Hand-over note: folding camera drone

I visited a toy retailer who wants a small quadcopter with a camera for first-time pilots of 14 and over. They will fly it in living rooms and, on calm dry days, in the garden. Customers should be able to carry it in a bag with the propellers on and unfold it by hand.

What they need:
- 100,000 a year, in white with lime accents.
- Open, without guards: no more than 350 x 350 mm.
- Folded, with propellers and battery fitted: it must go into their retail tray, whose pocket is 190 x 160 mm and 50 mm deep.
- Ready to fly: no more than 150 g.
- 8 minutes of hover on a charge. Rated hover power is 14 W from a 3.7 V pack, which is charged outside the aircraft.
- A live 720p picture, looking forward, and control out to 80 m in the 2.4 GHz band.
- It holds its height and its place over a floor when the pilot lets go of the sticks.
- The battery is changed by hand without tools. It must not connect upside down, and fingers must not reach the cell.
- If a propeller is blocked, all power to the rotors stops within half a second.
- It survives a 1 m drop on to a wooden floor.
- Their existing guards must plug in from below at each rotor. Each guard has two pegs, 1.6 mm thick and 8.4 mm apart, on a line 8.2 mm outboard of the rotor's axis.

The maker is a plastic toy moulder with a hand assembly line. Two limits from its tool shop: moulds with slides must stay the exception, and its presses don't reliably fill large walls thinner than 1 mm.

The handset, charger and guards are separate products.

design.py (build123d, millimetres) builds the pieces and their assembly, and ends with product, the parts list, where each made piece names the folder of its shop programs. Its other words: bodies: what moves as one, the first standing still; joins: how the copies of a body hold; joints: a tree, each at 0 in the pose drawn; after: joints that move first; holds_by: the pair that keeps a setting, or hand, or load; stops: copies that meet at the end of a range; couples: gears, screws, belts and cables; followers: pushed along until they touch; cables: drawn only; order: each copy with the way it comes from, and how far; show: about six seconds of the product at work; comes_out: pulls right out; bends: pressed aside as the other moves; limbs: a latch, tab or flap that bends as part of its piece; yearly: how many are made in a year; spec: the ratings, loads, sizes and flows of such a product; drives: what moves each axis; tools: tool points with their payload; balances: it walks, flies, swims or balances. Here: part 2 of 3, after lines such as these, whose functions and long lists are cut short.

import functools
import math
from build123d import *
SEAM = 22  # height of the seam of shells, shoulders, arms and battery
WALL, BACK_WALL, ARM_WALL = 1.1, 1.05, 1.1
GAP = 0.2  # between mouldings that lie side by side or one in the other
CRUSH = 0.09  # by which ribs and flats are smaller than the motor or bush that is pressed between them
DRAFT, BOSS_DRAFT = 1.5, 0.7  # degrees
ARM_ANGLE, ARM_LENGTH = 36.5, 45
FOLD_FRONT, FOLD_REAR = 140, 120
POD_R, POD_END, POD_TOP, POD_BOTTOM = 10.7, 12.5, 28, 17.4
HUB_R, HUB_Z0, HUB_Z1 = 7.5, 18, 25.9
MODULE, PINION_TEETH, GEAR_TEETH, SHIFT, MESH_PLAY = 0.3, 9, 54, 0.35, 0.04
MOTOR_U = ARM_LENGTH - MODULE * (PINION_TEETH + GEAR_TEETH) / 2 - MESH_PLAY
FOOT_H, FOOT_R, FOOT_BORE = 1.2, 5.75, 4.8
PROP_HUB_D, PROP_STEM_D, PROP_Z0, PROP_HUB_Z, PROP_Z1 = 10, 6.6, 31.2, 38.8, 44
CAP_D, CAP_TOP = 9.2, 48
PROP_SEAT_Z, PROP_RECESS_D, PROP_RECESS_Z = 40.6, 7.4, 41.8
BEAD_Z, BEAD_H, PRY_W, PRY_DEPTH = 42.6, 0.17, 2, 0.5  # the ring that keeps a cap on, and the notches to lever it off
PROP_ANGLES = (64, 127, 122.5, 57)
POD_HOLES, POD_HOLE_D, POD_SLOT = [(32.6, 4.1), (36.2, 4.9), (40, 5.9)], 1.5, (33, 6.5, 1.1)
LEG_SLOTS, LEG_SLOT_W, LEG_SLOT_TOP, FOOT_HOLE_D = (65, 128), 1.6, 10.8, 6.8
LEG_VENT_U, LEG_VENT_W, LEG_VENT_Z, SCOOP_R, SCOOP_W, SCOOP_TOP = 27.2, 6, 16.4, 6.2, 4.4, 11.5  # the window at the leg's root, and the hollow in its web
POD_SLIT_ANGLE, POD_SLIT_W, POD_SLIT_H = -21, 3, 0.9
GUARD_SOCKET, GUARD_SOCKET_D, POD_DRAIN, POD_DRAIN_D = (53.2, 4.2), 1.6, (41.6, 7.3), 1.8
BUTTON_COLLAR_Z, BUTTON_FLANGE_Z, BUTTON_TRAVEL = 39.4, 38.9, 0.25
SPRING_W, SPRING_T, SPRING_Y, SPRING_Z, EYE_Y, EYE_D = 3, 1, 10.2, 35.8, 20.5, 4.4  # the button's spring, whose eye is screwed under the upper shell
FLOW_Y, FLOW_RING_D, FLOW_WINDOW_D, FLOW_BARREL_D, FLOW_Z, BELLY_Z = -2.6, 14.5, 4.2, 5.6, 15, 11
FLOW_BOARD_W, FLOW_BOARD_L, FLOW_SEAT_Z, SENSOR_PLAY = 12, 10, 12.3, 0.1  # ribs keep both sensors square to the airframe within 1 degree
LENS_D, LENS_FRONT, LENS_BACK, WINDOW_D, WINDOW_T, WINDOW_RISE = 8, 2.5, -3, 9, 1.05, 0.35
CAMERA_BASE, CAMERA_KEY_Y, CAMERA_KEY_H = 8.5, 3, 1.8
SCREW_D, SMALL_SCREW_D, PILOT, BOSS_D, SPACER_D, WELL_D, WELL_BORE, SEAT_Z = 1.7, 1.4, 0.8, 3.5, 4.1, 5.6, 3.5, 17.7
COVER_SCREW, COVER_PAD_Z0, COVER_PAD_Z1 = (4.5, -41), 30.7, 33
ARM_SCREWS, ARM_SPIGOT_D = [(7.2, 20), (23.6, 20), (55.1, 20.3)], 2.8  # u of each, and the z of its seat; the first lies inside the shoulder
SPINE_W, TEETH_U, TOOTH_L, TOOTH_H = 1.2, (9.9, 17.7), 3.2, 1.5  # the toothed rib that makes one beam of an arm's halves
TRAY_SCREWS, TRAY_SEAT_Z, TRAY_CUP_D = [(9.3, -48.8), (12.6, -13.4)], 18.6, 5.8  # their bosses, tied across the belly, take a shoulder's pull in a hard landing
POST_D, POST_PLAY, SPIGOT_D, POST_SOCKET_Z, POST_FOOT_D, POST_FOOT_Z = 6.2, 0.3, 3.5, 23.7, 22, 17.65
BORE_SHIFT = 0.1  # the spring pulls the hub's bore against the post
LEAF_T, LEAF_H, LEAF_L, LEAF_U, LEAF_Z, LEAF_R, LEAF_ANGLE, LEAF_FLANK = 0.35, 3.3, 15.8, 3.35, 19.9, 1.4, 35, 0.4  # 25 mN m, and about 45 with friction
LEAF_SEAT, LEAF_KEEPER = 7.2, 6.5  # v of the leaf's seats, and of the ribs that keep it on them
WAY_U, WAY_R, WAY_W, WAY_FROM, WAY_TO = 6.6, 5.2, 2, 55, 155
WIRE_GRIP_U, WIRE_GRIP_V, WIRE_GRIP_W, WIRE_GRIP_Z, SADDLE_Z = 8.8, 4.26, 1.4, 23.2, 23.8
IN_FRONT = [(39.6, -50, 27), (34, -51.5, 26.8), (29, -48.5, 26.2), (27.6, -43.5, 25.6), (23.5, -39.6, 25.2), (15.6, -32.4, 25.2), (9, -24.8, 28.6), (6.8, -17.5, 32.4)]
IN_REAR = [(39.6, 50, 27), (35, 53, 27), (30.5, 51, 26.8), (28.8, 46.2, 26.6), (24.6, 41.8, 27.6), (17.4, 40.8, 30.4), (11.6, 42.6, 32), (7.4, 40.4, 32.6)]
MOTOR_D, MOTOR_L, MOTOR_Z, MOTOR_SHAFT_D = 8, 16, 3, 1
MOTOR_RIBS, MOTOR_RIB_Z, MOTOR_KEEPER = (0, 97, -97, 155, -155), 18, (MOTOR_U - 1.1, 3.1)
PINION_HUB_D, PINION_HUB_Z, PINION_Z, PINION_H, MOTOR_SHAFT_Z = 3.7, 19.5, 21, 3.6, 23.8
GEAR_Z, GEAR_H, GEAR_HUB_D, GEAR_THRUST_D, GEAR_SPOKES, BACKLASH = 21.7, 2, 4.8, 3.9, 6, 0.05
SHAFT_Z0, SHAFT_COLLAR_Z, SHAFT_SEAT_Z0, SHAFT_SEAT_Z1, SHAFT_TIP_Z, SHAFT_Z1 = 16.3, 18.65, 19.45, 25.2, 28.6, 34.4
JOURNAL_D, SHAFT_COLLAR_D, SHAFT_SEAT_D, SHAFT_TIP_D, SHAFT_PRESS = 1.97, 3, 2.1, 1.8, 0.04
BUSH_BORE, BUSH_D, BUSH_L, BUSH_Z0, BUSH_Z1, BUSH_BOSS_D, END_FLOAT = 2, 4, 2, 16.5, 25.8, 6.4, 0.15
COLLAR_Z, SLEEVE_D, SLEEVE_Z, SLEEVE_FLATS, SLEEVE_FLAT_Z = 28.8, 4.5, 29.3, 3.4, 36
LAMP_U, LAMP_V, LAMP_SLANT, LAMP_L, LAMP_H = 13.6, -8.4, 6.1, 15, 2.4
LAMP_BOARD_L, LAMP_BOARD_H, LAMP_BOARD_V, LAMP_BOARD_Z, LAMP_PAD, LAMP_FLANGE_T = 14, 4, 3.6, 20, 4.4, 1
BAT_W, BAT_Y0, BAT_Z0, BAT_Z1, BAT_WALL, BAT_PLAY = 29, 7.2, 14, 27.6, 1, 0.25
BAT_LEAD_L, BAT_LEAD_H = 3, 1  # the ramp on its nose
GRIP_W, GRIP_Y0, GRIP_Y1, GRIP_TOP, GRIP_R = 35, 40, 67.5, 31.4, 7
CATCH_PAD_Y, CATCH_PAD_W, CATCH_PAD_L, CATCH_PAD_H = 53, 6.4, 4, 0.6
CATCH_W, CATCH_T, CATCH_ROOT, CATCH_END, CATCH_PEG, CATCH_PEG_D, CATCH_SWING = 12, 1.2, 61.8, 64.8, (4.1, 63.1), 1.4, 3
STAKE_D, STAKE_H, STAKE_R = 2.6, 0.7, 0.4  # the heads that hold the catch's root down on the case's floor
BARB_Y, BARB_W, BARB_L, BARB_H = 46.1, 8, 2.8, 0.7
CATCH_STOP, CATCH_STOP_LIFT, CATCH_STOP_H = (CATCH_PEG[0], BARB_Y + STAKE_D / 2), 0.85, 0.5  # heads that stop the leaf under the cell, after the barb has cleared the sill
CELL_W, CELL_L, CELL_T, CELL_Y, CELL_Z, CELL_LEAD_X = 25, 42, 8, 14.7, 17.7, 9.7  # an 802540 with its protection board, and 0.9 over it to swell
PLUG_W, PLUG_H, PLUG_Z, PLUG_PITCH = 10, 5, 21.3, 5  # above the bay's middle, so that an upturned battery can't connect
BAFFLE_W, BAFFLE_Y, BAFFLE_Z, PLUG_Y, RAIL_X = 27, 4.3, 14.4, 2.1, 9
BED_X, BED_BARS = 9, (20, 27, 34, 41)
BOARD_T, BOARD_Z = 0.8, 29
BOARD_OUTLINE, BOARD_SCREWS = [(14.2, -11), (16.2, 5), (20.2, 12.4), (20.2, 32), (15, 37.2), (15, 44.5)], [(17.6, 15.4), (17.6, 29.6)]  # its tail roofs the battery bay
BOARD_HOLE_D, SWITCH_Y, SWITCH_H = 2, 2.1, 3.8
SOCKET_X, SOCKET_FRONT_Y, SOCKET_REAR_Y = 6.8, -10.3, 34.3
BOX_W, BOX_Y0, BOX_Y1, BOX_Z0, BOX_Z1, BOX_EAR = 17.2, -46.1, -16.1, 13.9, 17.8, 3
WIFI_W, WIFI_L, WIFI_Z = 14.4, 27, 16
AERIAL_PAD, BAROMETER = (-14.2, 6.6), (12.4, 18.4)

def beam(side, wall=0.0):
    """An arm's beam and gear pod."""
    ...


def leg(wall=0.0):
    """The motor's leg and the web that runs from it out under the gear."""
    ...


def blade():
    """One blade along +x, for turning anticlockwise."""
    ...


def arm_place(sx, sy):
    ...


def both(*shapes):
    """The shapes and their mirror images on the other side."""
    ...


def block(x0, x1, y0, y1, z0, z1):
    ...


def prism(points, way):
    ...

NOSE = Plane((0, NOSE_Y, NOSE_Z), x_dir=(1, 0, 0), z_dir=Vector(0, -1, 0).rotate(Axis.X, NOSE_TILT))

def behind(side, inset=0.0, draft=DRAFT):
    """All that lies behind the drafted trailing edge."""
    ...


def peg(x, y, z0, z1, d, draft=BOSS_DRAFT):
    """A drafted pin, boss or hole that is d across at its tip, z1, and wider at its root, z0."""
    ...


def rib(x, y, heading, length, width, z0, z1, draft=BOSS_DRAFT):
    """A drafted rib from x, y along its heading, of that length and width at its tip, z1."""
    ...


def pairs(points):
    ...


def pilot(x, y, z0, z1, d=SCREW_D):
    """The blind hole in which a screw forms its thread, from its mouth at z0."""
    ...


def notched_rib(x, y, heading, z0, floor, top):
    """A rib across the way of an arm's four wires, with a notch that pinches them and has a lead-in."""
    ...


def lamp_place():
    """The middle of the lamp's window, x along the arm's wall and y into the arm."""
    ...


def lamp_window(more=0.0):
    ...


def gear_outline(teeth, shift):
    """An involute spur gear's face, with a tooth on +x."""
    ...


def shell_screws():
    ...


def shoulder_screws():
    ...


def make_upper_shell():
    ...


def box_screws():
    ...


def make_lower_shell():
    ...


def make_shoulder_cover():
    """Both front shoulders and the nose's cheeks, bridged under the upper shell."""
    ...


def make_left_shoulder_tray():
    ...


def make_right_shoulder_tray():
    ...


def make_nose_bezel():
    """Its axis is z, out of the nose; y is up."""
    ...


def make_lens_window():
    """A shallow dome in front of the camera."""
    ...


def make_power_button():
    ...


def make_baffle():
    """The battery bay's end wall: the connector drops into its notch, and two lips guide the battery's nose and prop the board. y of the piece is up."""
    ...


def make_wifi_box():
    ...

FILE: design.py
# ---------------------------------------------------------------- Battery
def battery_body(side, inset=0.0):
    """Half of the battery's case: the part in the bay and the grip behind the tail. With inset, the room inside."""
    start = SEAM - side * (0.5 if inset else 0)
    with BuildPart() as grip:
        with BuildSketch(Plane((0, (GRIP_Y0 + GRIP_Y1) / 2, start))):
            RectangleRounded(GRIP_W - 2 * inset, GRIP_Y1 - GRIP_Y0 - 2 * inset, GRIP_R - inset)
        extrude(amount=(GRIP_TOP if side > 0 else BAT_Z0) - side * inset - start, taper=3)
        fillet(grip.edges().group_by(Axis.Z)[-1 if side > 0 else 0], (4 if side > 0 else 2.2) - inset)
        add(behind(side, -0.3 - inset, -DRAFT), mode=Mode.INTERSECT)
        with BuildSketch(Plane((0, (BAT_Y0 + 60) / 2, start))):
            RectangleRounded(BAT_W - 2 * inset, 60 - BAT_Y0 - 2 * inset, 2 - inset)
        extrude(amount=(BAT_Z1 if side > 0 else BAT_Z0) - side * inset - start, taper=1)
        if side > 0:  # the ramp that leads the nose under the baffle's lips
            top = BAT_Z1 - 1.05 * inset
            add(prism([(-BAT_W, BAT_Y0, top - BAT_LEAD_H), (-BAT_W, BAT_Y0 + 2 * BAT_LEAD_L, top + BAT_LEAD_H), (-BAT_W, BAT_Y0, top + BAT_LEAD_H)], (2 * BAT_W, 0, 0)), mode=Mode.SUBTRACT)
    return grip.part


def plug_block(y0, y1, wider=0.0, higher=0.0):
    return block(-PLUG_W / 2 - wider, PLUG_W / 2 + wider, y0, y1, PLUG_Z - PLUG_H / 2 - higher, PLUG_Z + PLUG_H / 2 + higher)


def plug_notch(more=0.0):
    return plug_block(BAT_Y0 - 1, BAT_Y0 + 2, GAP / 2 + more, GAP / 2 + more)


def weld_step(more=0.0):
    """The tongue that locates the lid, and along which the two are welded."""
    return battery_body(1, BAT_WALL / 2 - more) & block(-30, 30, 0, 80, SEAM - 1, SEAM + 0.45 + more)


def cell_wall(z0, z1):
    """The wall that the cell's whole end lies against, between it and the connector."""
    return rib(-(BAT_W - BAT_WALL) / 2 + 0.4, CELL_Y - GAP - BAT_WALL / 2 - 0.05, 0, BAT_W - BAT_WALL - 0.8, BAT_WALL, z0, z1)


def stake_heads():
    """The ends of the catch's pegs, as they are heat-staked: on its root, and at the leaf's stop, over a fork that leaves the leaf its travel."""
    with BuildPart() as heads:
        for spot, lift, high in ((CATCH_PEG, 0, STAKE_H), (CATCH_STOP, CATCH_STOP_LIFT, CATCH_STOP_H)):
            with BuildSketch(Plane.XY.offset(BAT_Z0 + BAT_WALL + CATCH_T + lift)):
                with Locations(*pairs([spot])):
                    Circle(STAKE_D / 2)
            extrude(amount=high)
            fillet(heads.edges().group_by(Axis.Z)[-1], STAKE_R)
    return heads.solids()


def make_battery_case():
    floor, end = BAT_Z0 + BAT_WALL, CELL_Y + CELL_L + GAP
    with BuildPart() as case:
        add([battery_body(-1), weld_step()])
        add(battery_body(-1, BAT_WALL), mode=Mode.SUBTRACT)
        add(plug_notch(), mode=Mode.SUBTRACT)
        add(cell_wall(floor - 0.5, SEAM).cut(*both(rib(CELL_LEAD_X, CELL_Y - 2, 90, 3, 2, SEAM + 1, PLUG_Z - 1))))
        add([*both(rib(BED_X, CELL_Y - 0.5, 90, CELL_L + 1, 1, floor - 0.5, CELL_Z)), *(rib(-BED_X, y, 0, 2 * BED_X, 1, floor - 0.5, CELL_Z) for y in BED_BARS)])  # the cell's bed
        add(both(rib(CATCH_W / 2 + 1.2, end + 0.55, 0, 5, 1, floor - 0.5, SEAM), rib(2.5, BAT_Y0 + 0.5, 90, 6, 1, floor - 0.5, PLUG_Z - PLUG_H / 2)))  # its rear stops, and the connector's bed
        # the catch's staked pegs, and the windows that its pad and barb fill
        add([peg(x, y, floor - 0.5, floor + CATCH_T, CATCH_PEG_D) for x, y in pairs([CATCH_PEG])])
        add([peg(x, y, floor - 0.5, floor + CATCH_T + CATCH_STOP_LIFT, CATCH_PEG_D) for x, y in pairs([CATCH_STOP])])
        add(stake_heads())
        with BuildSketch(Plane.XY.offset(BAT_Z0)):
            with Locations((0, CATCH_PAD_Y)):
                SlotOverall(CATCH_PAD_W + 2 * GAP, CATCH_PAD_L + 2 * GAP)
            with Locations((0, BARB_Y - BARB_L / 2)):
                Rectangle(BARB_W + 2 * GAP, BARB_L + 2 * GAP)
        extrude(amount=BAT_WALL, mode=Mode.SUBTRACT)
    return case.part


def make_battery_lid():
    end = CELL_Y + CELL_L + GAP
    with BuildPart() as lid:
        add(battery_body(1))
        add([battery_body(1, BAT_WALL), weld_step(0.04)], mode=Mode.SUBTRACT)
        add(plug_notch(), mode=Mode.SUBTRACT)
        add(rib(0, 55, 90, 8, 3, GRIP_TOP - 0.6, GRIP_TOP - BAT_WALL - 0.6))
        add(cell_wall(BAT_Z1 - 0.5, SEAM + 0.6))
        # the cell's rear stop, and a post that backs the catch's root
        add([rib(-3, end + 0.6, 0, 6, 1, GRIP_TOP - 0.6, CELL_Z), rib(0, end + 0.6, 90, CATCH_ROOT - end, 1, GRIP_TOP - 0.6, CELL_Z + 0.1),
             rib(-2.5, CATCH_ROOT + 0.5, 0, 5, 1, GRIP_TOP - 0.6, BAT_Z0 + BAT_WALL + CATCH_T)])
        with BuildSketch(Plane((0, 59.5, GRIP_TOP))):  # the thumb notch
            SlotOverall(10, 1.6, rotation=90)
        extrude(amount=-0.6, taper=20, mode=Mode.SUBTRACT)
    return lid.part


def make_battery_catch():
    """A leaf inside the case's floor."""
    floor, tip = BAT_Z0 + BAT_WALL, BARB_Y - BARB_L
    with BuildPart() as catch:
        with BuildSketch(Plane((0, (tip + CATCH_END) / 2, floor))):
            RectangleRounded(CATCH_W, CATCH_END - tip, 1)
            with Locations(*[(x, y - (tip + CATCH_END) / 2) for x, y in pairs([CATCH_PEG])]):
                Circle(CATCH_PEG_D / 2 + 0.05, mode=Mode.SUBTRACT)
            with Locations(*[(x, y - (tip + CATCH_END) / 2) for x, y in pairs([CATCH_STOP])]):  # the leaf slides on the stop's pegs
                Circle(CATCH_PEG_D / 2 + GAP, mode=Mode.SUBTRACT)
        extrude(amount=CATCH_T)
        with BuildSketch(Plane.YZ):
            Polygon((tip, floor), (tip + 0.05, BAT_Z0 + 0.1), (BARB_Y - 0.6, BAT_Z0 - BARB_H), (BARB_Y, BAT_Z0 - BARB_H), (BARB_Y, floor), align=None)
        extrude(amount=BARB_W / 2, both=True)
        with BuildSketch(Plane((0, CATCH_PAD_Y, floor))):
            SlotOverall(CATCH_PAD_W, CATCH_PAD_L)
        extrude(amount=-BAT_WALL - CATCH_PAD_H, taper=1)
        fillet(catch.faces().filter_by(Plane.XY).sort_by(Axis.Z)[1].edges(), 0.4)
    return catch.part


# ---------------------------------------------------------------- Arms. A folds anticlockwise, B clockwise.
def arm_body(side):
    hub = peg(0, 0, SEAM, HUB_Z1 if side > 0 else HUB_Z0, 2 * HUB_R - 0.15, 1)
    return beam(side).fuse(hub, *([leg()] if side < 0 else []))


def arm_room(side, share=1.0):
    wall = ARM_WALL * share
    hub = peg(0, 0, SEAM - side, SEAM + side * (HUB_Z1 - SEAM - 1.5 * share), 2 * (HUB_R - wall) - 0.1, 1)
    return beam(side, wall).fuse(hub, *([leg(wall).cut(block(20, 50, -9, 9, -1, FOOT_H + wall))] if side < 0 else []))


def lamp_holders(side):
    """Two blocks, slotted for the ends of the lamp's board, that also back its lens."""
    return [lamp_place() * rib(way * (LAMP_BOARD_L / 2 + 0.1), 2.3, 90, 3.4, 2.2, SEAM + side * 5, SEAM) for way in (1, -1)]


def lamp_pockets():
    board = block(-(LAMP_BOARD_L + GAP) / 2, (LAMP_BOARD_L + GAP) / 2, LAMP_BOARD_V - GAP / 2, LAMP_BOARD_V + BOARD_T + GAP / 2, LAMP_BOARD_Z, LAMP_BOARD_Z + LAMP_BOARD_H + GAP)
    flange = block(-LAMP_L / 2 - 0.9, LAMP_L / 2 + 0.9, 1.1, 1.1 + LAMP_FLANGE_T + GAP, SEAM - 1.9, SEAM + 1.9)
    return [lamp_place() * board, lamp_place() * flange, lamp_window()]


def wire_bed():
    """A grip that squeezes the four wires against the arm's roof, so that their solder joints take no pull; a saddle on each side of the detent spring, which carries them
    0.6 over its edge; and the tongue that shuts their way through the hub's rim."""
    floor, (inner, outer) = SEAM - 2.8, (LEAF_U - GAP - 0.5, LEAF_U + LEAF_T + 1.25)
    rim = Vector(HUB_R - ARM_WALL, 0).rotate(Axis.Z, WAY_TO)
    return [notched_rib(WIRE_GRIP_U, WIRE_GRIP_V, 0, floor, WIRE_GRIP_Z, WIRE_GRIP_Z + 0.7), rib(WIRE_GRIP_U, 1, 90, 2, 1, floor, SEAM - 0.1),
            rib(inner, 2.8, 90, 2.8, 1, floor, SADDLE_Z), rib(inner, 5, 90, 1.4, 0.95, floor, SEAM - 0.1), rib(outer, 1, 90, 4.6, 1, floor, SADDLE_Z),
            rib(rim.X, rim.Y, WAY_TO, 0.95, WAY_W - GAP, SEAM - 0.5, HUB_Z1 - 0.1)]


def rim_notch(more=0.0):
    """It opens the wires' slot to the seam, so that a harness is laid in with its plug on."""
    start = Vector(WAY_R, 0).rotate(Axis.Z, WAY_TO)
    return rib(start.X, start.Y, WAY_TO, 3, WAY_W + 0.1 + 2 * more, SEAM - 1, HUB_Z1 + 0.1)


def pod_slit(more=0.0):
    start = Vector(ARM_LENGTH, 0) + Vector(POD_R, 0).rotate(Axis.Z, POD_SLIT_ANGLE)
    return rib(start.X, start.Y, POD_SLIT_ANGLE, 3, POD_SLIT_W + 2 * more, SEAM - 1, SEAM + POD_SLIT_H + more)


def spine(z0, z1):
    (first, _), (second, _) = ARM_SCREWS[:2]
    return rib(first, 0, 0, second - first, SPINE_W, z0, z1)


def hub_bore(side):
    z = HUB_Z1 if side > 0 else HUB_Z0
    bore = POST_D + POST_PLAY - side * 0.05  # the post tapers
    return peg(BORE_SHIFT, 0, z + side, SEAM, bore, 0).fuse(peg(BORE_SHIFT, 0, z + side * 0.1, z - side * 0.4, bore - 0.2, 45))


def bush_seat(z0, z1, through):
    """Eight flats that give way to the bush, a lead-in, and room for the shaft."""
    way, corner = math.copysign(1, z1 - z0), (BUSH_D - CRUSH) / 2 / math.cos(math.pi / 8)
    flats = prism([Vector(ARM_LENGTH, 0, z0 - way) + Vector(corner, 0).rotate(Axis.Z, 22.5 + 45 * k) for k in range(8)], (0, 0, z1 - z0 + way))
    return [flats, peg(ARM_LENGTH, 0, z0 - way * 0.1, z0 + way * 0.4, BUSH_D - 0.2, 35), peg(ARM_LENGTH, 0, z0, through, BUSH_BORE + 0.6, 0)]


@functools.cache
def make_arm_top_a():
    lamp_way = block(TEETH_U[0] + TOOTH_L, TEETH_U[1], -2, 2, SEAM - 1, 28)
    inside = [peg(ARM_LENGTH, 0, 30, BUSH_Z1, BUSH_BOSS_D), *(peg(u, 0, 30, SEAM, 3.1) for u, z in ARM_SCREWS), *lamp_holders(1), spine(27, SEAM).cut(lamp_way)]
    for way in (1, -1):  # the detent spring's upper keepers, and the upper halves of its seats
        inside += [rib(LEAF_U + LEAF_T / 2, way * LEAF_SEAT, way * 90, 2, 1.6, 27, LEAF_Z + LEAF_H + GAP), rib(LEAF_U + LEAF_T + 0.55, way * LEAF_SEAT, way * 90, 2.5, 1, 27, SEAM)]
    with BuildPart() as top:
        add(arm_body(1))
        add(peg(ARM_LENGTH, 0, 27, COLLAR_Z, BUSH_BOSS_D - 0.2, 3))
        add(arm_room(1).cut(*inside), mode=Mode.SUBTRACT)
        add([hub_bore(1), *bush_seat(BUSH_Z1, BUSH_Z1 + BUSH_L, 30), *lamp_pockets(), rim_notch(), pod_slit()], mode=Mode.SUBTRACT)
        add([peg(u, 0, SEAM + 0.2, z + 1, ARM_SPIGOT_D) for u, z in ARM_SCREWS])  # spigots that locate the lower half
        add([rib(u, 0, 0, TOOTH_L - 0.05, SPINE_W - 0.05, SEAM + 0.2, SEAM - TOOTH_H) for u in TEETH_U])
        add([peg(MOTOR_KEEPER[0], way * MOTOR_KEEPER[1], 25.5, MOTOR_Z + MOTOR_L + GAP, 1.3) for way in (1, -1)])  # pins that stop the motor if a knock lifts it
        add([pilot(u, 0, z + 1, z + 4.5, SMALL_SCREW_D) for u, z in ARM_SCREWS], mode=Mode.SUBTRACT)
        with BuildSketch(Plane.XY.offset(SEAM + 1.5)):  # the wires' slot over the spring and round the hub
            way = Edge.make_circle(WAY_R, start_angle=WAY_FROM, end_angle=WAY_TO)
            SlotArc(way, WAY_W)
            with Locations(((WAY_U + (way @ 0).X) / 2, (way @ 0).Y)):
                SlotCenterToCenter(WAY_U - (way @ 0).X, WAY_W + 0.1)
        extrude(amount=3, mode=Mode.SUBTRACT)
        with BuildSketch(Plane.XY.offset(SEAM + 1)):  # the vents over the motor
            with Locations(*[(u, way * v) for u, v in POD_HOLES for way in (1, -1)]):
                Circle(POD_HOLE_D / 2)
            with Locations((POD_SLOT[0], 0)):
                SlotOverall(*POD_SLOT[1:])
        extrude(amount=7, mode=Mode.SUBTRACT)
    return top.part


def leg_slots(more=0.0):
    """Cooling slots. The foot closes them below, so the mould needs no slides."""
    spots = [(Vector(MOTOR_U, 0) + Vector(4.55 - more, 0).rotate(Axis.Z, way * a), way * a) for a in LEG_SLOTS for way in (1, -1)]
    return [rib(p.X, p.Y, a, 5, LEG_SLOT_W + 2 * more, -1, LEG_SLOT_TOP + more) for p, a in spots]


def leg_vent(more=0.0):
    """A window in the corner between beam and leg, beside the motor's upper end."""
    return rib(LEG_VENT_U - more, 0, 0, MOTOR_U - MOTOR_D / 2 - 0.8 - LEG_VENT_U, LEG_VENT_W + 2 * more, SEAM, LEG_VENT_Z - more)


def leg_scoop(more=0.0):
    return rib(MOTOR_U + SCOOP_R - more, 0, 0, 6, SCOOP_W + 2 * more, -1, SCOOP_TOP + more)


def crush_rib(heading):
    """A pointed rib whose crest has no draft, so that it grips the motor over its whole length, on a ledge for the motor to stand on."""
    def section(z, land, half):
        r = (MOTOR_D - CRUSH) / 2
        side = [(r, land), (r + half - land, half), (r + 3.4, half)]
        return Wire.make_polygon([(x, y, z) for x, y in side + [(x, -y) for x, y in side[::-1]]])
    ledge = rib(FOOT_HOLE_D / 2 + 0.05, 0, 0, 2, 1.4, 0, MOTOR_Z)
    return Location((MOTOR_U, 0, 0), heading) * Solid.make_loft([section(0, 0.35, 0.65), section(MOTOR_RIB_Z, 0.08, 0.45)], True).fuse(ledge)


def arm_wells(more=0.0):
    return [peg(u, 0, 12, z + more, 2.9 + 2 * more) for u, z in ARM_SCREWS]


@functools.cache
def make_arm_bottom_a():
    inside = [peg(ARM_LENGTH, 0, 8, BUSH_Z0 + BUSH_L, BUSH_BOSS_D - 0.2), *lamp_holders(-1), *(crush_rib(a) for a in MOTOR_RIBS), leg_scoop(ARM_WALL), spine(17, SEAM)]
    inside += [peg(u, 0, 12, SEAM if u < MOTOR_U else z + 1, 4.8) for u, z in ARM_SCREWS]  # the outer boss stays under the gear
    inside.append(rib(ARM_SCREWS[0][0] - 0.8, 0, -90, 4, 1.1, 17, SEAM))  # it ties the first boss to the lamp's holder
    for way in (1, -1):  # seats and keepers of the detent spring
        inside += [rib(LEAF_U + LEAF_T + 0.53, way * LEAF_SEAT, way * 90, 2.5, 1, 17, SEAM), rib(LEAF_U - GAP - 1.6, way * LEAF_KEEPER, 0, 1.6, 1.1, 17, SEAM)]
    leaf_ends = [rib(LEAF_U + LEAF_T - 0.6, way * (LEAF_KEEPER + 0.65), way * 90, (LEAF_L + GAP) / 2 - LEAF_KEEPER - 0.65, 1.2, SEAM + 1, LEAF_Z) for way in (1, -1)]
    with BuildPart() as bottom:
        add(arm_body(-1))
        add(arm_room(-1).cut(*inside), mode=Mode.SUBTRACT)
        add(wire_bed())
        add([hub_bore(-1), *leaf_ends, *bush_seat(BUSH_Z0 + BUSH_L, BUSH_Z0, BUSH_Z0 - 1.8), *lamp_pockets()], mode=Mode.SUBTRACT)
        add(peg(MOTOR_U, 0, MOTOR_RIB_Z + 0.1, MOTOR_RIB_Z - 0.6, MOTOR_D - 0.2, 30), mode=Mode.SUBTRACT)  # the motor's lead-in
        add([rib(u - 0.03, 0, 0, TOOTH_L + 0.01, SPINE_W + 0.4, SEAM + 1, SEAM - TOOTH_H - 0.1) for u in TEETH_U], mode=Mode.SUBTRACT)
        add([*leg_slots(), leg_vent(), leg_scoop(), *arm_wells(), peg(MOTOR_U, 0, -1, MOTOR_Z - 0.2, FOOT_HOLE_D, 0)], mode=Mode.SUBTRACT)
        add([p for u, z in ARM_SCREWS for p in (peg(u, 0, 17, SEAM, SMALL_SCREW_D + 0.2, 0), peg(u, 0, SEAM + 1, z + 1, ARM_SPIGOT_D + 0.1))], mode=Mode.SUBTRACT)
        with BuildSketch(Plane.XY.offset(16.5)):  # sockets for the guard's pegs, and the gear's drains
            with Locations(*[(GUARD_SOCKET[0], way * GUARD_SOCKET[1]) for way in (1, -1)]):
                Circle(GUARD_SOCKET_D / 2)
            with Locations(*[(POD_DRAIN[0], way * POD_DRAIN[1]) for way in (1, -1)]):
                Circle(POD_DRAIN_D / 2)
        extrude(amount=SEAM - 16.5, mode=Mode.SUBTRACT)
    return bottom.part


def make_arm_top_b():
    with BuildPart() as top:
        add(make_arm_top_a())
        mirror(about=Plane.XZ, mode=Mode.REPLACE)
    return top.part


def make_arm_bottom_b():
    with BuildPart() as bottom:
        add(make_arm_bottom_a())
        mirror(about=Plane.XZ, mode=Mode.REPLACE)
    return bottom.part


def make_foot():
    """A soft ring, pushed into the leg until its bead springs out over the floor; the motor's air passes through it."""
    plug, bore, floor, top = FOOT_HOLE_D / 2 + 0.04, FOOT_BORE / 2, FOOT_H + ARM_WALL, MOTOR_Z - 0.1
    with BuildPart() as foot:
        with BuildSketch(Plane.XZ):
            Polygon((plug, 0), (FOOT_R - 0.1, 0), (FOOT_R, FOOT_H), (plug, FOOT_H), (plug, floor), (plug + 0.15, floor + 0.15), (plug - 0.2, top), (bore, top), (bore, FOOT_H), align=None)
            fillet(vertices().group_by(Axis.Y)[0], 0.5)
        revolve(axis=Axis.Z)
    return foot.part


def make_detent_spring():
    """A leaf along x with a nose toward +z; its flat underside lies on z = 0."""
    a, r = math.radians(LEAF_ANGLE), LEAF_R + LEAF_T / 2
    start = -2 * r * math.sin(a) - LEAF_FLANK * math.cos(a)
    with BuildPart() as leaf:
        with BuildSketch(Plane.XZ):
            with BuildLine():
                flat = Line((-LEAF_L / 2, LEAF_T / 2), (start, LEAF_T / 2))
                rise = JernArc(flat @ 1, flat % 1, r, LEAF_ANGLE)
                flank = Line(rise @ 1, rise @ 1 + (rise % 1) * LEAF_FLANK)
                JernArc(flank @ 1, flank % 1, r, -LEAF_ANGLE)
                mirror(about=Plane.YZ)
            trace(line_width=LEAF_T)
        extrude(amount=LEAF_H / 2, both=True)
    return leaf.part


def make_lamp_lens():
    """z points out of the arm's wall, from the flange's face."""
    with BuildPart() as lens:
        with BuildSketch():
            RectangleRounded(LAMP_L + 1.6, 3.6, 0.5)
        extrude(amount=-LAMP_FLANGE_T)
        with BuildSketch():
            SlotOverall(LAMP_L, LAMP_H)
        extrude(amount=1.45, taper=1)
        fillet(lens.edges().group_by(Axis.Z)[-1], 0.5)
    return lens.part


# ---------------------------------------------------------------- Rotor drive. Each piece stands on its axis, at its height.
def make_pinion():
    """Pressed on until the motor's shaft bottoms in its bore."""
    bore = MOTOR_SHAFT_D - 0.012
    with BuildPart() as pinion:
        extrude(Pos(0, 0, PINION_Z) * gear_outline(PINION_TEETH, SHIFT), amount=PINION_H, dir=(0, 0, 1))
        add(peg(0, 0, PINION_HUB_Z, PINION_Z, PINION_HUB_D, 0))
        add([peg(0, 0, PINION_HUB_Z, MOTOR_SHAFT_Z, bore, 0), peg(0, 0, PINION_HUB_Z - 0.1, PINION_HUB_Z + 0.4, bore - 0.1, 35)], mode=Mode.SUBTRACT)
    return pinion.part


def make_main_gear():
    """Its hub stops on the shaft's collar, and carries the lift from there into the upper bush."""
    rim = MODULE * GEAR_TEETH / 2 - 1.5
    with BuildPart() as gear:
        extrude(Pos(0, 0, GEAR_Z) * gear_outline(GEAR_TEETH, -SHIFT), amount=GEAR_H, dir=(0, 0, 1))
        with BuildSketch(Plane.XY.offset(GEAR_Z)):  # the windows between the spokes
            Circle(rim)
            Circle(GEAR_HUB_D / 2 + 0.2, mode=Mode.SUBTRACT)
            with PolarLocations(rim / 2, GEAR_SPOKES):
                Rectangle(rim + 1, 1.1, mode=Mode.SUBTRACT)
            fillet(vertices(), 0.4)
        extrude(amount=GEAR_H, mode=Mode.SUBTRACT)
        add([peg(0, 0, GEAR_Z, SHAFT_SEAT_Z0, GEAR_HUB_D, 1), peg(0, 0, GEAR_Z, BUSH_Z1 - END_FLOAT, GEAR_THRUST_D, 3)])
        add([peg(0, 0, 17, 27, SHAFT_SEAT_D - SHAFT_PRESS, 0), peg(0, 0, SHAFT_SEAT_Z0 - 0.1, SHAFT_SEAT_Z0 + 0.3, SHAFT_SEAT_D - 0.15, 35)], mode=Mode.SUBTRACT)
    return gear.part


def make_rotor_shaft():
    """Two ground journals with 0.03 of play, a collar and a knurled seat for the gear, and a knurled tip that passes through the upper bush."""
    journal, collar, seat, tip = JOURNAL_D / 2, SHAFT_COLLAR_D / 2, SHAFT_SEAT_D / 2, SHAFT_TIP_D / 2
    with BuildPart() as shaft:
        with BuildSketch(Plane.XZ):
            Polygon((0, SHAFT_Z0), (journal - 0.25, SHAFT_Z0), (journal, SHAFT_Z0 + 0.25), (journal, SHAFT_COLLAR_Z), (collar, SHAFT_COLLAR_Z), (collar, SHAFT_SEAT_Z0),
                    (seat, SHAFT_SEAT_Z0), (seat, SHAFT_SEAT_Z1), (journal, SHAFT_SEAT_Z1),
                    (journal, SHAFT_TIP_Z - 0.2), (tip, SHAFT_TIP_Z), (tip, SHAFT_Z1 - 0.25), (tip - 0.25, SHAFT_Z1), (0, SHAFT_Z1), align=None)
        revolve(axis=Axis.Z)
    return shaft.part


def make_drive_sleeve():
    """Pressed on until the shaft's tip bottoms in it, while the shaft's foot stands on an anvil; its flats drive the propeller and its top takes the propeller's screw."""
    with BuildPart() as sleeve:
        add(peg(0, 0, SLEEVE_Z, PROP_SEAT_Z, SLEEVE_D - 0.26))
        chamfer(sleeve.edges().sort_by(Axis.Z)[-1], 0.3)
        add([rib(way * SLEEVE_FLATS / 2, 0, 90 - way * 90, 2, 5, PROP_SEAT_Z + 1, SLEEVE_FLAT_Z) for way in (1, -1)], mode=Mode.SUBTRACT)
        add([peg(0, 0, SLEEVE_Z - 1, SHAFT_Z1, SHAFT_TIP_D - SHAFT_PRESS, 0), peg(0, 0, SLEEVE_Z - 0.1, SLEEVE_Z + 0.35, SHAFT_TIP_D - 0.15, 35), pilot(0, 0, PROP_SEAT_Z, SHAFT_Z1 - 1)], mode=Mode.SUBTRACT)
    return sleeve.part


def pry_notch(more=0.0):
    return block(-PRY_W / 2 - more, PRY_W / 2 + more, -PROP_HUB_D, PROP_HUB_D, PROP_Z1 - PRY_DEPTH - more, PROP_Z1 + 1)


@functools.cache
def make_propeller_b():
    """Turns anticlockwise, seen from above."""
    hub, stem, recess, bore = PROP_HUB_D / 2, PROP_STEM_D / 2, PROP_RECESS_D / 2, SLEEVE_D + GAP
    with BuildPart() as prop:
        with BuildSketch(Plane.XZ):
            Polygon((0, PROP_Z0), (stem - 0.25, PROP_Z0), (stem - 0.1, PROP_Z0 + 0.2), (stem, PROP_HUB_Z), (hub - 0.5, PROP_HUB_Z + 0.2), (hub - 0.15, PROP_HUB_Z + 0.6), (hub, PROP_Z1), (0, PROP_Z1), align=None)
        revolve(axis=Axis.Z)
        add([blade(), blade().rotate(Axis.Z, 180)])
        flats = [rib(way * (SLEEVE_FLATS + GAP) / 2, 0, 90 - way * 90, 2, 5, PROP_SEAT_Z + 1, SLEEVE_FLAT_Z + 0.2) for way in (1, -1)]
        add(peg(0, 0, PROP_Z0 - 1, PROP_SEAT_Z, bore - 0.26).cut(*flats), mode=Mode.SUBTRACT)
        add([peg(0, 0, PROP_Z0 - 0.1, PROP_Z0 + 0.3, bore - 0.2, 30), peg(0, 0, PROP_HUB_Z, PROP_Z1, SCREW_D + 0.2, 0), pry_notch()], mode=Mode.SUBTRACT)
        with BuildSketch(Plane.XZ):  # the cap's recess, with the groove for its ring
            Polygon((0, PROP_RECESS_Z), (recess, PROP_RECESS_Z), (recess, BEAD_Z - 0.55), (recess + BEAD_H, BEAD_Z - 0.25), (recess + BEAD_H, BEAD_Z + 0.15), (recess, BEAD_Z + 0.45),
                    (recess, PROP_Z1 + 1), (0, PROP_Z1 + 1), align=None)
        revolve(axis=Axis.Z, mode=Mode.SUBTRACT)
    return prop.part


def make_propeller_a():
    with BuildPart() as prop:
        add(make_propeller_b())
        mirror(about=Plane.XZ, mode=Mode.REPLACE)
    return prop.part


def make_cap():
    r, skirt, bead, foot = CAP_D / 2, PROP_RECESS_D / 2 + 0.03, PROP_RECESS_D / 2 + BEAD_H, PROP_RECESS_Z + 0.2
    with BuildPart() as cap:
        with BuildSketch(Plane.XZ):
            with BuildLine():
                Bezier((r, PROP_Z1), (r - 0.3, PROP_Z1 + 2.1), (1.9, CAP_TOP), (0, CAP_TOP))
                Line((0, CAP_TOP), (0, CAP_TOP - 1.3))
                Bezier((0, CAP_TOP - 1.3), (1.2, CAP_TOP - 1.3), (skirt - 1.1, PROP_Z1 + 2), (skirt - 1.05, PROP_Z1 + 0.6))
                Polyline((skirt - 1.05, PROP_Z1 + 0.6), (skirt - 1, foot), (skirt - 0.2, foot), (bead, BEAD_Z), (bead, BEAD_Z + 0.1), (skirt, BEAD_Z + 0.35), (skirt, PROP_Z1), (r, PROP_Z1))
            make_face()
        revolve(axis=Axis.Z)
    return cap.part


# ---------------------------------------------------------------- Boards
def board_outline():
    return BOARD_OUTLINE + [(-x, y) for x, y in BOARD_OUTLINE[::-1]]


def make_receiver_board():
    with BuildPart() as board:
        with BuildSketch():
            Polygon(*board_outline(), align=None)
            with Locations(*pairs(BOARD_SCREWS)):
                Circle(BOARD_HOLE_D / 2, mode=Mode.SUBTRACT)
        extrude(amount=BOARD_T)
    return board.part


def make_lamp_board():
    with BuildPart() as board:
        with BuildSketch():
            Rectangle(LAMP_BOARD_L, LAMP_BOARD_H)
        extrude(amount=BOARD_T)
    return board.part


# ---------------------------------------------------------------- Bought parts
def make_screw(d, length):
    """A cross-recessed pan-head tapping screw; its head bears on z = 0."""
    with BuildPart() as screw:
        with BuildSketch(Plane.XZ):
            Polygon((0, -length), (0.1 * d, -length), (d / 2, 0.8 * d - length), (d / 2, 0), (0.94 * d, 0), (0.94 * d, 0.48 * d), (0.65 * d, 0.83 * d), (0, 0.83 * d), align=None)
        revolve(axis=Axis.Z)
        with BuildSketch(Plane.XY.offset(0.83 * d)):
            Rectangle(d, 0.22 * d)
            Rectangle(0.22 * d, d)
        extrude(amount=-0.45 * d, mode=Mode.SUBTRACT)
    return screw.part


def make_motor_can():
    """Coreless motor, 8 x 16, with its two terminals toward -x."""
    with BuildPart() as can:
        add(peg(0, 0, MOTOR_Z, MOTOR_Z + MOTOR_L, MOTOR_D, 0))
        chamfer(can.edges().filter_by(GeomType.CIRCLE).sort_by(Axis.Z)[-1], 0.4)
        add([block(-4.7, -3.6, y - 0.3, y + 0.3, MOTOR_Z + 0.2, MOTOR_Z + 1) for y in (0.5, -0.5)])
        add([peg(0, 0, MOTOR_Z + 2, MOTOR_Z + MOTOR_L, MOTOR_SHAFT_D + 0.04, 0), peg(0, 0, MOTOR_Z + 3, MOTOR_Z + MOTOR_L - 1.5, 6.7, 0)], mode=Mode.SUBTRACT)
    return can.part


def make_motor_rotor():
    with BuildPart() as rotor:
        add([peg(0, 0, MOTOR_Z + 2.05, MOTOR_SHAFT_Z, MOTOR_SHAFT_D, 0), peg(0, 0, MOTOR_Z + 3.1, MOTOR_Z + MOTOR_L - 1.6, 6.4, 0)])
        chamfer(rotor.edges().sort_by(Axis.Z)[-1], 0.15)
    return rotor.part


def make_bush():
    with BuildPart() as bush:
        with BuildSketch():
            Circle(BUSH_D / 2)
            Circle(BUSH_BORE / 2, mode=Mode.SUBTRACT)
        extrude(amount=BUSH_L)
        chamfer(bush.edges().filter_by(GeomType.CIRCLE), 0.15)
    return bush.part


def make_camera():
    """Lens barrel on an 8.5 mm sensor base, in the bezel's frame."""
    base = CAMERA_BASE / 2
    with BuildPart() as camera:
        with BuildSketch(Plane.XZ):
            Polygon((0, LENS_BACK), (LENS_D / 2, LENS_BACK), (LENS_D / 2, LENS_FRONT - 0.1), (3.5, LENS_FRONT - 0.1), (3.3, 1.9), (2.3, 1.9), (1.7, 1.2), (1.3, 1.2), (0.8, 1.6), (0, 1.75), align=None)
        revolve(axis=Axis.Z)
        add(block(-base, base, -base, base, LENS_BACK - 3.2, LENS_BACK))
    return camera.part


def make_flow_sensor():
    with BuildPart() as sensor:
        add([peg(0, 0, FLOW_SEAT_Z + 0.2, FLOW_Z, FLOW_BARREL_D, 0), block(-FLOW_BOARD_W / 2, FLOW_BOARD_W / 2, -FLOW_BOARD_L / 2, FLOW_BOARD_L / 2, FLOW_Z, FLOW_Z + 0.8),
             block(-2.5, 2.5, -1.5, 3.5, FLOW_Z + 0.8, FLOW_Z + 1.6), block(-3, 3, -5, -2.5, FLOW_Z + 0.8, FLOW_Z + 1.8)])
    return sensor.part


def make_wifi_module():
    """Board, shield can, the sockets of the camera's and the flow sensor's flat cables, and the supply's socket."""
    top, end = WIFI_Z + 1, WIFI_L / 2
    with BuildPart() as module:
        add([block(-WIFI_W / 2, WIFI_W / 2, -end, end, WIFI_Z, top), block(-6, 6, -8, 6, top, top + 2), block(-4, 4, -end + 0.5, -end + 3.5, top, top + 2.6),
             block(-6.5, -1, end - 3.5, end - 0.5, top, top + 2.6), block(0.5, 6.5, end - 4.7, end - 0.5, top, top + 2.9)])
    return module.part


def make_foam_pad():
    """Open-cell foam over the barometer, against the rotors' wash."""
    with BuildPart() as pad:
        add(block(-2.5, 2.5, -2.5, 2.5, 0, 3))
        add(block(-1.6, 1.6, -1.4, 1.4, 0, 1.2), mode=Mode.SUBTRACT)
    return pad.part


def make_cell():
    with BuildPart() as cell:
        add(block(-CELL_W / 2, CELL_W / 2, CELL_Y, CELL_Y + CELL_L, CELL_Z, CELL_Z + CELL_T))
        fillet(cell.edges().filter_by(Axis.Y), 2)
    return cell.part


def plug_blades(y0, y1):
    return both(block(PLUG_PITCH / 2 - 0.3, PLUG_PITCH / 2 + 0.3, y0, y1, PLUG_Z - 1.3, PLUG_Z + 1.3))


def make_battery_socket():
    """The contact block in the battery's nose."""
    with BuildPart() as socket:
        add([plug_block(BAT_Y0, BAT_Y0 + 6), plug_block(BAT_Y0 + 1.2, BAT_Y0 + 2.2, 1)])
        add(plug_blades(BAT_Y0, BAT_Y0 + 5), mode=Mode.SUBTRACT)
    return socket.part

def make_battery_plug():
    """Two blades, in a housing that is soldered under the board and has a flange on each side of the baffle."""
    face = BAFFLE_Y + WALL
    with BuildPart() as plug:
        add([block(-PLUG_W / 2, PLUG_W / 2, PLUG_Y, BAT_Y0, PLUG_Z - PLUG_H / 2, BOARD_Z), plug_block(face, BAT_Y0, 1, 1), plug_block(BAFFLE_Y - GAP - 1, BAFFLE_Y - GAP, 1, 1)])
        chamfer(plug.edges().filter_by(Axis.X).group_by(Axis.Z)[0], 0.3)
        add(plug_blades(BAT_Y0, BAT_Y0 + 4.5))
    return plug.part


def make_arm_socket():
    """JST PH, four poles, side entry: its mouth is at y = 0 and faces -y; it stands on z = 0."""
    with BuildPart() as socket:
        add(block(-5.95, 5.95, 0, 7.6, 0, 5.5))
        add([block(-4.88, 4.88, 0, 4.8, 0.5, 5.05), block(-2.5, 2.5, 0, 4.8, 5, 6)], mode=Mode.SUBTRACT)
    return socket.part


def make_arm_plug():
    """JST PHR-4, keyed by its rib, in the socket's frame."""
    with BuildPart() as plug:
        add([block(-4.9, 4.9, -2, 4.8, 0.5, 5), block(-2.4, 2.4, -2, 3, 5, 5.5)])
    return plug.part


def make_link_socket():
    """JST SH, four poles, side entry, in the same frame."""
    with BuildPart() as socket:
        add(block(-3, 3, 0, 4.25, 0, 2.9))
        add(block(-2.48, 2.48, 0, 3, 0.4, 2.4), mode=Mode.SUBTRACT)
    return socket.part


def make_link_plug():
    with BuildPart() as plug:
        add([block(-2.5, 2.5, -2, 3, 0.4, 2.4), block(-3.5, 3.5, -2, -1.2, 0.4, 2.4)])
    return plug.part


def make_switch():
    """Tactile switch, 4.5 x 4.5 x 3.8."""
    with BuildPart() as switch:
        add(block(-2.25, 2.25, -2.25, 2.25, 0, 3))
        add([peg(0, 0, 1.5, 3, 2.56, 0), peg(0, 0, 1.8 - BUTTON_TRAVEL - 0.4, 2.2, 3.3, 0)], mode=Mode.SUBTRACT)
    return switch.part


def make_switch_plunger():
    with BuildPart() as plunger:
        add([peg(0, 0, 1.8, SWITCH_H, 2.5, 0), peg(0, 0, 1.4, 2.2, 3.2, 0)])
    return plunger.part


# ---------------------------------------------------------------- Assembly
CORNERS = {"front left": (1, -1), "front right": (-1, -1), "rear left": (1, 1), "rear right": (-1, 1)}
HANDS = [-sx * sy for sx, sy in CORNERS.values()]  # 1: arm and propeller A, -1: B
ARMS = [arm_place(*corner) for corner in CORNERS.values()]
ROTORS = [arm * Pos(ARM_LENGTH, 0, 0) for arm in ARMS]
MOTORS = [arm * Pos(MOTOR_U, 0, 0) for arm in ARMS]
PROPS = [Location(rotor.position, angle) for rotor, angle in zip(ROTORS, PROP_ANGLES)]
LAMPS = [arm * Location((LAMP_U, hand * LAMP_V, SEAM), hand * LAMP_SLANT + (180 if hand < 0 else 0)) * Rot(90, 0, 0) for arm, hand in zip(ARMS, HANDS)]
BOARD_TOP = BOARD_Z + BOARD_T
SOCKETS = [Location((sx * SOCKET_X, SOCKET_REAR_Y if sy > 0 else SOCKET_FRONT_Y, BOARD_TOP), 180 if sy > 0 else 0) for sx, sy in CORNERS.values()]
LINK = Pos(0, SOCKET_FRONT_Y, BOARD_Z) * Rot(0, 180, 0)
WIFI_Y = (BOX_Y0 + BOX_Y1) / 2
UPWARD = Rot(180, 0, 0)  # a screw that is driven from below

if __name__ == "__main__":
    top_a, top_b, bottom_a, bottom_b = make_arm_top_a(), make_arm_top_b(), make_arm_bottom_a(), make_arm_bottom_b()
    prop_a, prop_b, cap, sleeve, shaft, gear, pinion = make_propeller_a(), make_propeller_b(), make_cap(), make_drive_sleeve(), make_rotor_shaft(), make_main_gear(), make_pinion()
    can, armature, bush, leaf, lens, lamp = make_motor_can(), make_motor_rotor(), make_bush(), make_detent_spring(), make_lamp_lens(), make_lamp_board()
    socket, plug, foot = make_arm_socket(), make_arm_plug(), make_foot()
    short_screw, cover_screw, shell_screw, pivot_screw = (make_screw(SCREW_D, length) for length in (5, 6, 8, 10))
    arm_screw = make_screw(SMALL_SCREW_D, 4)
    assembly = Compound(children=[
        Location() * make_lower_shell(),  # Lower shell-1
        Location() * make_upper_shell(),  # Upper shell-1
        Location() * make_shoulder_cover(),  # Shoulder cover-1
        Location() * make_left_shoulder_tray(),  # Left shoulder tray-1
        Location() * make_right_shoulder_tray(),  # Right shoulder tray-1
        NOSE.location * make_nose_bezel(),  # Nose bezel-1
        NOSE.location * Pos(0, 0, LENS_FRONT) * make_lens_window(),  # Lens window-1
        NOSE.location * make_camera(),  # Camera-1
        Location() * make_power_button(),  # Power button-1
        Pos(0, FLOW_Y, 0) * make_flow_sensor(),  # Flow sensor-1
        Location() * make_wifi_box(),  # Wi-Fi box-1
        Pos(0, WIFI_Y, 0) * make_wifi_module(),  # Wi-Fi module-1
        Pos(0, BAFFLE_Y + WALL, 0) * Rot(90, 0, 0) * make_baffle(),  # Baffle-1
        Location() * make_battery_plug(),  # Battery plug-1
        Pos(0, 0, BOARD_Z) * make_receiver_board(),  # Receiver board-1
        Pos(*BAROMETER, BOARD_TOP) * make_foam_pad(),  # Foam pad-1
        Pos(0, SWITCH_Y, BOARD_TOP) * make_switch(),  # Power switch-1
        Pos(0, SWITCH_Y, BOARD_TOP) * make_switch_plunger(),  # Switch plunger-1
        *[place * socket for place in SOCKETS],  # Arm socket
        *[place * plug for place in SOCKETS],  # Arm plug
        LINK * make_link_socket(),  # Link socket-1
        LINK * make_link_plug(),  # Link plug-1
        Location() * make_battery_case(),  # Battery case-1
        Location() * make_battery_lid(),  # Battery lid-1
        Location() * make_battery_catch(),  # Battery catch-1
        Location() * make_cell(),  # Cell-1
        Location() * make_battery_socket(),  # Battery socket-1
        *[arm * bottom_a for arm, hand in zip(ARMS, HANDS) if hand > 0],  # Arm bottom A
        *[arm * bottom_b for arm, hand in zip(ARMS, HANDS) if hand < 0],  # Arm bottom B
        *[arm * top_a for arm, hand in zip(ARMS, HANDS) if hand > 0],  # Arm top A
        *[arm * top_b for arm, hand in zip(ARMS, HANDS) if hand < 0],  # Arm top B
        *[arm * Plane((LEAF_U + LEAF_T, 0, LEAF_Z + LEAF_H / 2), x_dir=(0, 1, 0), z_dir=(-1, 0, 0)).location * leaf for arm in ARMS],  # Detent spring
        *[place * Pos(0, 0, -1.2) * lens for place in LAMPS],  # Lamp lens
        *[place * Pos(0, 0, -LAMP_BOARD_V - BOARD_T) * lamp for place in LAMPS],  # Lamp board
        *[place * foot for place in MOTORS],  # Foot
        *[place * can for place, hand in zip(MOTORS, HANDS) if hand < 0],  # Motor
        *[place * armature for place, hand in zip(MOTORS, HANDS) if hand < 0],  # Motor rotor
        *[place * can for place, hand in zip(MOTORS, HANDS) if hand > 0],  # Reverse motor
        *[place * armature for place, hand in zip(MOTORS, HANDS) if hand > 0],  # Reverse motor rotor
        *[place * Rot(0, 0, 180) * pinion for place in MOTORS],  # Pinion
        *[place * gear for place in ROTORS],  # Main gear
        *[place * shaft for place in ROTORS],  # Rotor shaft
        *[place * Pos(0, 0, z) * bush for z in (BUSH_Z0, BUSH_Z1) for place in ROTORS],  # Bush
        *[place * sleeve for place in PROPS],  # Drive sleeve
        *[place * prop_a for place, hand in zip(PROPS, HANDS) if hand > 0],  # Propeller A
        *[place * prop_b for place, hand in zip(PROPS, HANDS) if hand < 0],  # Propeller B
        *[place * cap for place in PROPS],  # Cap
        *[place * Pos(0, 0, PROP_RECESS_Z) * short_screw for place in PROPS],  # Propeller screw
        *[arm * Pos(u, 0, z) * UPWARD * arm_screw for u, z in ARM_SCREWS for arm in ARMS],  # Arm screw
        *[Pos(x, y, SEAT_Z) * UPWARD * shell_screw for x, y in shell_screws() + pairs(shoulder_screws())],  # Shell screw
        *[arm * Pos(0, 0, SEAT_Z) * UPWARD * pivot_screw for arm in ARMS],  # Pivot screw
        *[Pos(x, y, COVER_PAD_Z0) * UPWARD * cover_screw for x, y in pairs([COVER_SCREW])],  # Cover screw
        *[Pos(x, y, BOARD_TOP) * short_screw for x, y in pairs(BOARD_SCREWS)],  # Board screw
        *[Pos(x, y, BOX_Z1) * short_screw for x, y in box_screws()],  # Box screw
        *[Pos(x, y, TRAY_SEAT_Z + WALL) * short_screw for x, y in pairs(TRAY_SCREWS)],  # Tray screw
        Pos(0, EYE_Y, SPRING_Z - SPRING_T) * UPWARD * short_screw,  # Button screw-1
    ])


# ---------------------------------------------------------------- Wiring
MOTOR_WIRE, LAMP_WIRE, SUPPLY_WIRE = 0.7, 0.5, 1.3
# the way of an arm's four wires (u, v, z): through the grip, over both saddles, and along the slot out of the hub
IN_ARM = [(WIRE_GRIP_U - 0.4, WIRE_GRIP_V, WIRE_GRIP_Z + 0.3), (LEAF_U + 1.6, WIRE_GRIP_V, SADDLE_Z + 0.36), (LEAF_U - 1, 4.55, SADDLE_Z + 0.42), (-0.9, 5.1, 25.1), (-4, 3.4, 26.7)]


def cable(d, finish, stations, start, end):
    """stations: (body, point); the wire leaves along start and arrives along end."""
    points = [Vector(p) for body, p in stations]
    ways = [Vector(start), *(((b - a).normalized() + (c - b).normalized()).normalized() for a, b, c in zip(points, points[1:], points[2:])), Vector(end)]
    return {"d": d, "finish": finish, "through": [[body, [round(v, 2) for v in p], [round(v, 3) for v in way]] for (body, _), p, way in zip(stations, points, ways)]}


def arm_cables(k):
    """The motor's and the lamp's two leads, from their terminals to the arm's plug."""
    (name, (sx, sy)), hand, body = list(CORNERS.items())[k], HANDS[k], f"{list(CORNERS)[k]} arm"
    at = lambda u, v, z: (ARMS[k] * Pos(u, hand * v, z)).position
    route = [(body, at(*p)) for p in IN_ARM] + [("frame", Vector(sx * x, y, z)) for x, y, z in (IN_REAR if sy > 0 else IN_FRONT)]
    mouth, inward = (SOCKETS[k] * Pos(0, -2, 2.75)).position, Vector(0, -sy, 0)
    line = [at(16, 4.3, 22), *(p for _, p in route), mouth]
    lefts = [Vector(0, 0, 1).cross(c - a).normalized() for a, c in zip(line, line[2:])]
    spread = lambda i, near, far: near if i < len(route) - 1 else (near + far) / 2
    cables = []
    for way in (1, -1):
        # way 1 is the plus lead. It ends on opposite brushes in the two motors, so that the pair has half a twist in the legs of arms B
        v, twist = -hand * way, hand < 0
        up_the_leg = [(body, at(*p)) for p in ((MOTOR_U - 4.45, -0.5 * way, MOTOR_Z + 1), (MOTOR_U - 4.75 - 0.36 * way * twist, 0 if twist else 0.45 * v, 12),
                                                (MOTOR_U - 4.8, 0.4 + 0.4 * v, 18.8), (MOTOR_U - 7.4, 2.9 + 0.4 * v, 21.9), (22.5, 4.2 + 0.38 * v, 22.2))]
        run = [(b, p + left * way * spread(i, 0.38, 1)) for i, ((b, p), left) in enumerate(zip(route, lefts))]
        colour = (("red", "blue") if hand < 0 else ("white", "black"))[way < 0]
        cables.append(cable(MOTOR_WIRE, f"{colour} plastic", [*up_the_leg, *run, ("frame", mouth + Vector(0, 0, 1).cross(inward) * way)], (0, 0, 1), inward))
        pad = (LAMPS[k] * Pos(-way * LAMP_PAD, 0, -LAMP_BOARD_V - BOARD_T)).position
        back = (LAMPS[k] * Pos(-way * LAMP_PAD, 0, -LAMP_BOARD_V - BOARD_T - 1)).position - pad
        gap = (TEETH_U[0] + TOOTH_L + TEETH_U[1]) / 2
        over_spine = [(body, at(*p)) for p in ((LAMP_U + 0.4 + 3.3 * v, -2.1 + 0.2 * v, 22.3), (gap + 0.8 * v, 0.6, 23), (gap - 2.2 + 0.5 * v, 4 + 0.35 * v, 23.8))]
        run = [(b, p + left * way * spread(i, 0.3, 3) + Vector(0, 0, 0.64 if 0 < i < len(route) - 1 else 0.4)) for i, ((b, p), left) in enumerate(zip(route, lefts))]
        cables.append(cable(LAMP_WIRE, "yellow plastic" if way > 0 else "green plastic", [(body, pad), *over_spine, *run, ("frame", mouth + Vector(0, 0, 3).cross(inward) * way)], back, inward))
    return cables


def frame_cables():
    on = lambda body, *points: [(body, p) for p in points]
    wifi_front, wifi_back, wifi_z = WIFI_Y - WIFI_L / 2 + 0.5, WIFI_Y + WIFI_L / 2 - 0.5, WIFI_Z + 3
    cables = []
    for way, colour in ((1, "red plastic"), (-1, "black plastic")):
        lead = on("battery", (way * CELL_LEAD_X, CELL_Y, PLUG_Z), (way * (CELL_LEAD_X - 1.4), CELL_Y - 3.3, PLUG_Z), (way * PLUG_W / 2, CELL_Y - 4.7, PLUG_Z))
        cables.append(cable(SUPPLY_WIRE, colour, lead, (0, -1, 0), (-way, 0, 0)))
    for x, colour in zip((1.5, 0.5, -0.5, -1.5), ("red", "black", "yellow", "white")):
        cables.append(cable(LAMP_WIRE, f"{colour} plastic", on("frame", (3.5 + x, wifi_back, wifi_z), (x, SOCKET_FRONT_Y - 2, BOARD_Z - 1.4)), (0, 1, 0), (0, 1, 0)))
    for x in (0.8, -0.8):  # the flat cables of the camera and the flow sensor
        lens_back = NOSE.from_local_coords((x, -2, LENS_BACK - 3.2))
        cables += [cable(0.3, "orange plastic", on("frame", lens_back, (x, -52, 21.8), (x, wifi_front, wifi_z)), -NOSE.z_dir, (0, 1, 0)),
                   cable(0.3, "orange plastic", on("frame", (x - 2, FLOW_Y - 5, FLOW_Z + 1.3), (x - 4.2, -12, 18.3), (x - 4.2, wifi_back, wifi_z)), (0, -1, 0), (0, -1, 0))]
    return cables + [
        cable(LAMP_WIRE, "grey plastic", on("frame", (-5.6, wifi_front + 2.5, WIFI_Z + 1), (-5.6, wifi_front + 6.5, 24), (-5.6, wifi_front + 28.5, 24)), (0, 0, 1), (0, 1, 0)),
        cable(LAMP_WIRE, "white plastic", on("frame", (*AERIAL_PAD, BOARD_TOP), (-9, AERIAL_PAD[1] + 4, 36.6), (-4, AERIAL_PAD[1] + 24, 37.4)), (0, 0, 1), (0, 1, 0))]


# ---------------------------------------------------------------- Product
RATIO = GEAR_TEETH / PINION_TEETH
NAMES = list(CORNERS)
ONE_TO_FOUR = range(1, 5)
HANDED = ["A-1", "B-1", "B-2", "A-2"]
TRAYS = ["Left shoulder tray-1", "Right shoulder tray-1", "Lower shell-1", "Lower shell-1"]
FOLDS = [FOLD_REAR if sy > 0 else FOLD_FRONT for sx, sy in CORNERS.values()]
WHITE, LIME, UP, DOWN = "#f4f4f4 plastic", "#b2dc12 plastic", [0, 0, 1], [0, 0, -1]
PARKED = {-1: (96.5, 15), 1: (103, 165)}  # a blade's heading on the +x side: with its arm folded, when front and rear blades nest, and while its neighbour alone folds
# Seen from above, a Motor turns clockwise and drives propeller B; a Reverse motor turns anticlockwise and drives propeller A.
CANS = ["Reverse motor-1", "Motor-1", "Motor-2", "Reverse motor-2"]
ARMATURES = [name.replace("-", " rotor-") for name in CANS]
MOTOR_KINDS = {"Motor": "clockwise, red and blue leads", "Reverse motor": "anticlockwise, white and black leads"}
CATCH_Z, SPRING_ROOT = BAT_Z0 + BAT_WALL + CATCH_T / 2, EYE_Y - EYE_D / 2
BUTTON_SWING = round(math.degrees(BUTTON_TRAVEL / (SPRING_ROOT - SWITCH_Y + 1.1)), 2)


def made(folder, material, finish, **more):
    return {"folder": folder, "material": material, "finish": finish, **more}


def bought(name, material, finish, grams):
    return {"bought": name, "material": material, "finish": finish, "grams": grams}


def copies(name, count):
    return [f"{name}-{k + 1}" for k in range(count)]


def put(names, way, travel):
    return {"put": names if isinstance(names, list) else [names], "from": list(way), "travel": travel}


def parked(k, folding):
    """The turn of rotor k that lays its blades out of the way of a fold."""
    sx, sy = CORNERS[NAMES[k]]
    heading = PARKED[sy][0] + sy * FOLDS[k] if folding else PARKED[sy][1]
    return round((-HANDS[k] * (sx * heading - PROP_ANGLES[k])) % 180, 1)


def arm_screws(n):
    return [f"Arm screw-{n + 4 * k}" for k in range(len(ARM_SCREWS))]


def arm_steps(k):
    n, hand = k + 1, HANDED[k]
    return [{"group": f"drive {n}", "steps": [{"put": [CANS[k], ARMATURES[k]]}, put(f"Pinion-{n}", UP, 8)]},
            {"group": f"spindle {n}", "steps": [{"put": [f"Main gear-{n}"]}, put(f"Rotor shaft-{n}", DOWN, 20)]},
            {"group": f"arm lid {n}", "steps": [{"put": [f"Arm top {hand}"]}, put(f"Bush-{n + 4}", DOWN, 10), put(f"@spindle {n}", DOWN, 20), put(f"Drive sleeve-{n}", UP, 10)]},
            {"group": f"arm {n}", "steps": [{"put": [f"Arm bottom {hand}"]}, put(f"Bush-{n}", UP, 10), put(f"@drive {n}", UP, 25),
                                            put([f"Detent spring-{n}", f"Lamp lens-{n}", f"Lamp board-{n}"], UP, 8), put(f"@arm lid {n}", UP, 16),
                                            put(arm_screws(n), DOWN, 26), put(f"Foot-{n}", DOWN, 6)]}]


def show_pose(*folded):
    pose = {}
    for k, (name, (sx, sy)) in enumerate(CORNERS.items()):
        fold = FOLDS[k] * (sy in folded)
        pose |= {f"{name} fold": fold, f"{name} rotor": 1440 + parked(k, True) - FOLDS[k] + fold}
    return pose


product = {
    "name": "Folding camera quadcopter",
    "yearly": 100000,
    "balances": True,
    "pieces": {
        "Lower shell": made("lower_shell", "ABS", WHITE), "Upper shell": made("upper_shell", "ABS", WHITE),
        "Shoulder cover": made("shoulder_cover", "ABS", LIME),
        "Left shoulder tray": made("left_shoulder_tray", "ABS", LIME), "Right shoulder tray": made("right_shoulder_tray", "ABS", LIME),
        "Nose bezel": made("nose_bezel", "ABS", "#d2d3d6 paint"), "Lens window": made("lens_window", "PC", "#33373c clear"),
        "Power button": made("power_button", "ABS", "chrome"),
        "Wi-Fi box": made("wifi_box", "ABS", WHITE), "Baffle": made("baffle", "ABS", WHITE),
        "Battery case": made("battery_case", "ABS", LIME, set=True), "Battery lid": made("battery_lid", "ABS", LIME), "Battery catch": made("battery_catch", "ABS", LIME),
        "Arm bottom A": made("arm_bottom_a", "ABS", WHITE), "Arm bottom B": made("arm_bottom_b", "ABS", WHITE),
        "Arm top A": made("arm_top_a", "ABS", WHITE), "Arm top B": made("arm_top_b", "ABS", WHITE),
        "Foot": made("foot", "TPE", WHITE),
        "Detent spring": made("detent_spring", "stainless spring steel 301", "stainless steel", flexible=True),
        "Lamp lens": made("lamp_lens", "PC", "#34373b clear"),
        "Pinion": made("pinion", "PA6", "white plastic"), "Main gear": made("main_gear", "acetal (POM)", "white plastic"),
        "Rotor shaft": made("rotor_shaft", "stainless steel 420", "stainless steel"),
        "Drive sleeve": made("drive_sleeve", "PA6", WHITE),
        "Propeller A": made("propeller_a", "PP", WHITE), "Propeller B": made("propeller_b", "PP", WHITE),
        "Cap": made("cap", "ABS", "chrome"),
        "Receiver board": made("receiver_board", "FR4", "green"), "Lamp board": made("lamp_board", "FR4", "white"),
        **{name + part: bought(f"coreless brushed motor 8 x 16, 3.7 V 1.8 A, knurled shaft, {kind}", *rest)
           for name, kind in MOTOR_KINDS.items() for part, *rest in (("", "steel", "nickel", 2.9), (" rotor", "copper", "steel", 0.7))},
        "Bush": bought("oiled sintered bronze bush 2 x 4 x 2", "sintered bronze", "bronze", 0.12),
        "Camera": bought("camera module 720p with flat cable", "ABS", "black plastic", 0.8),
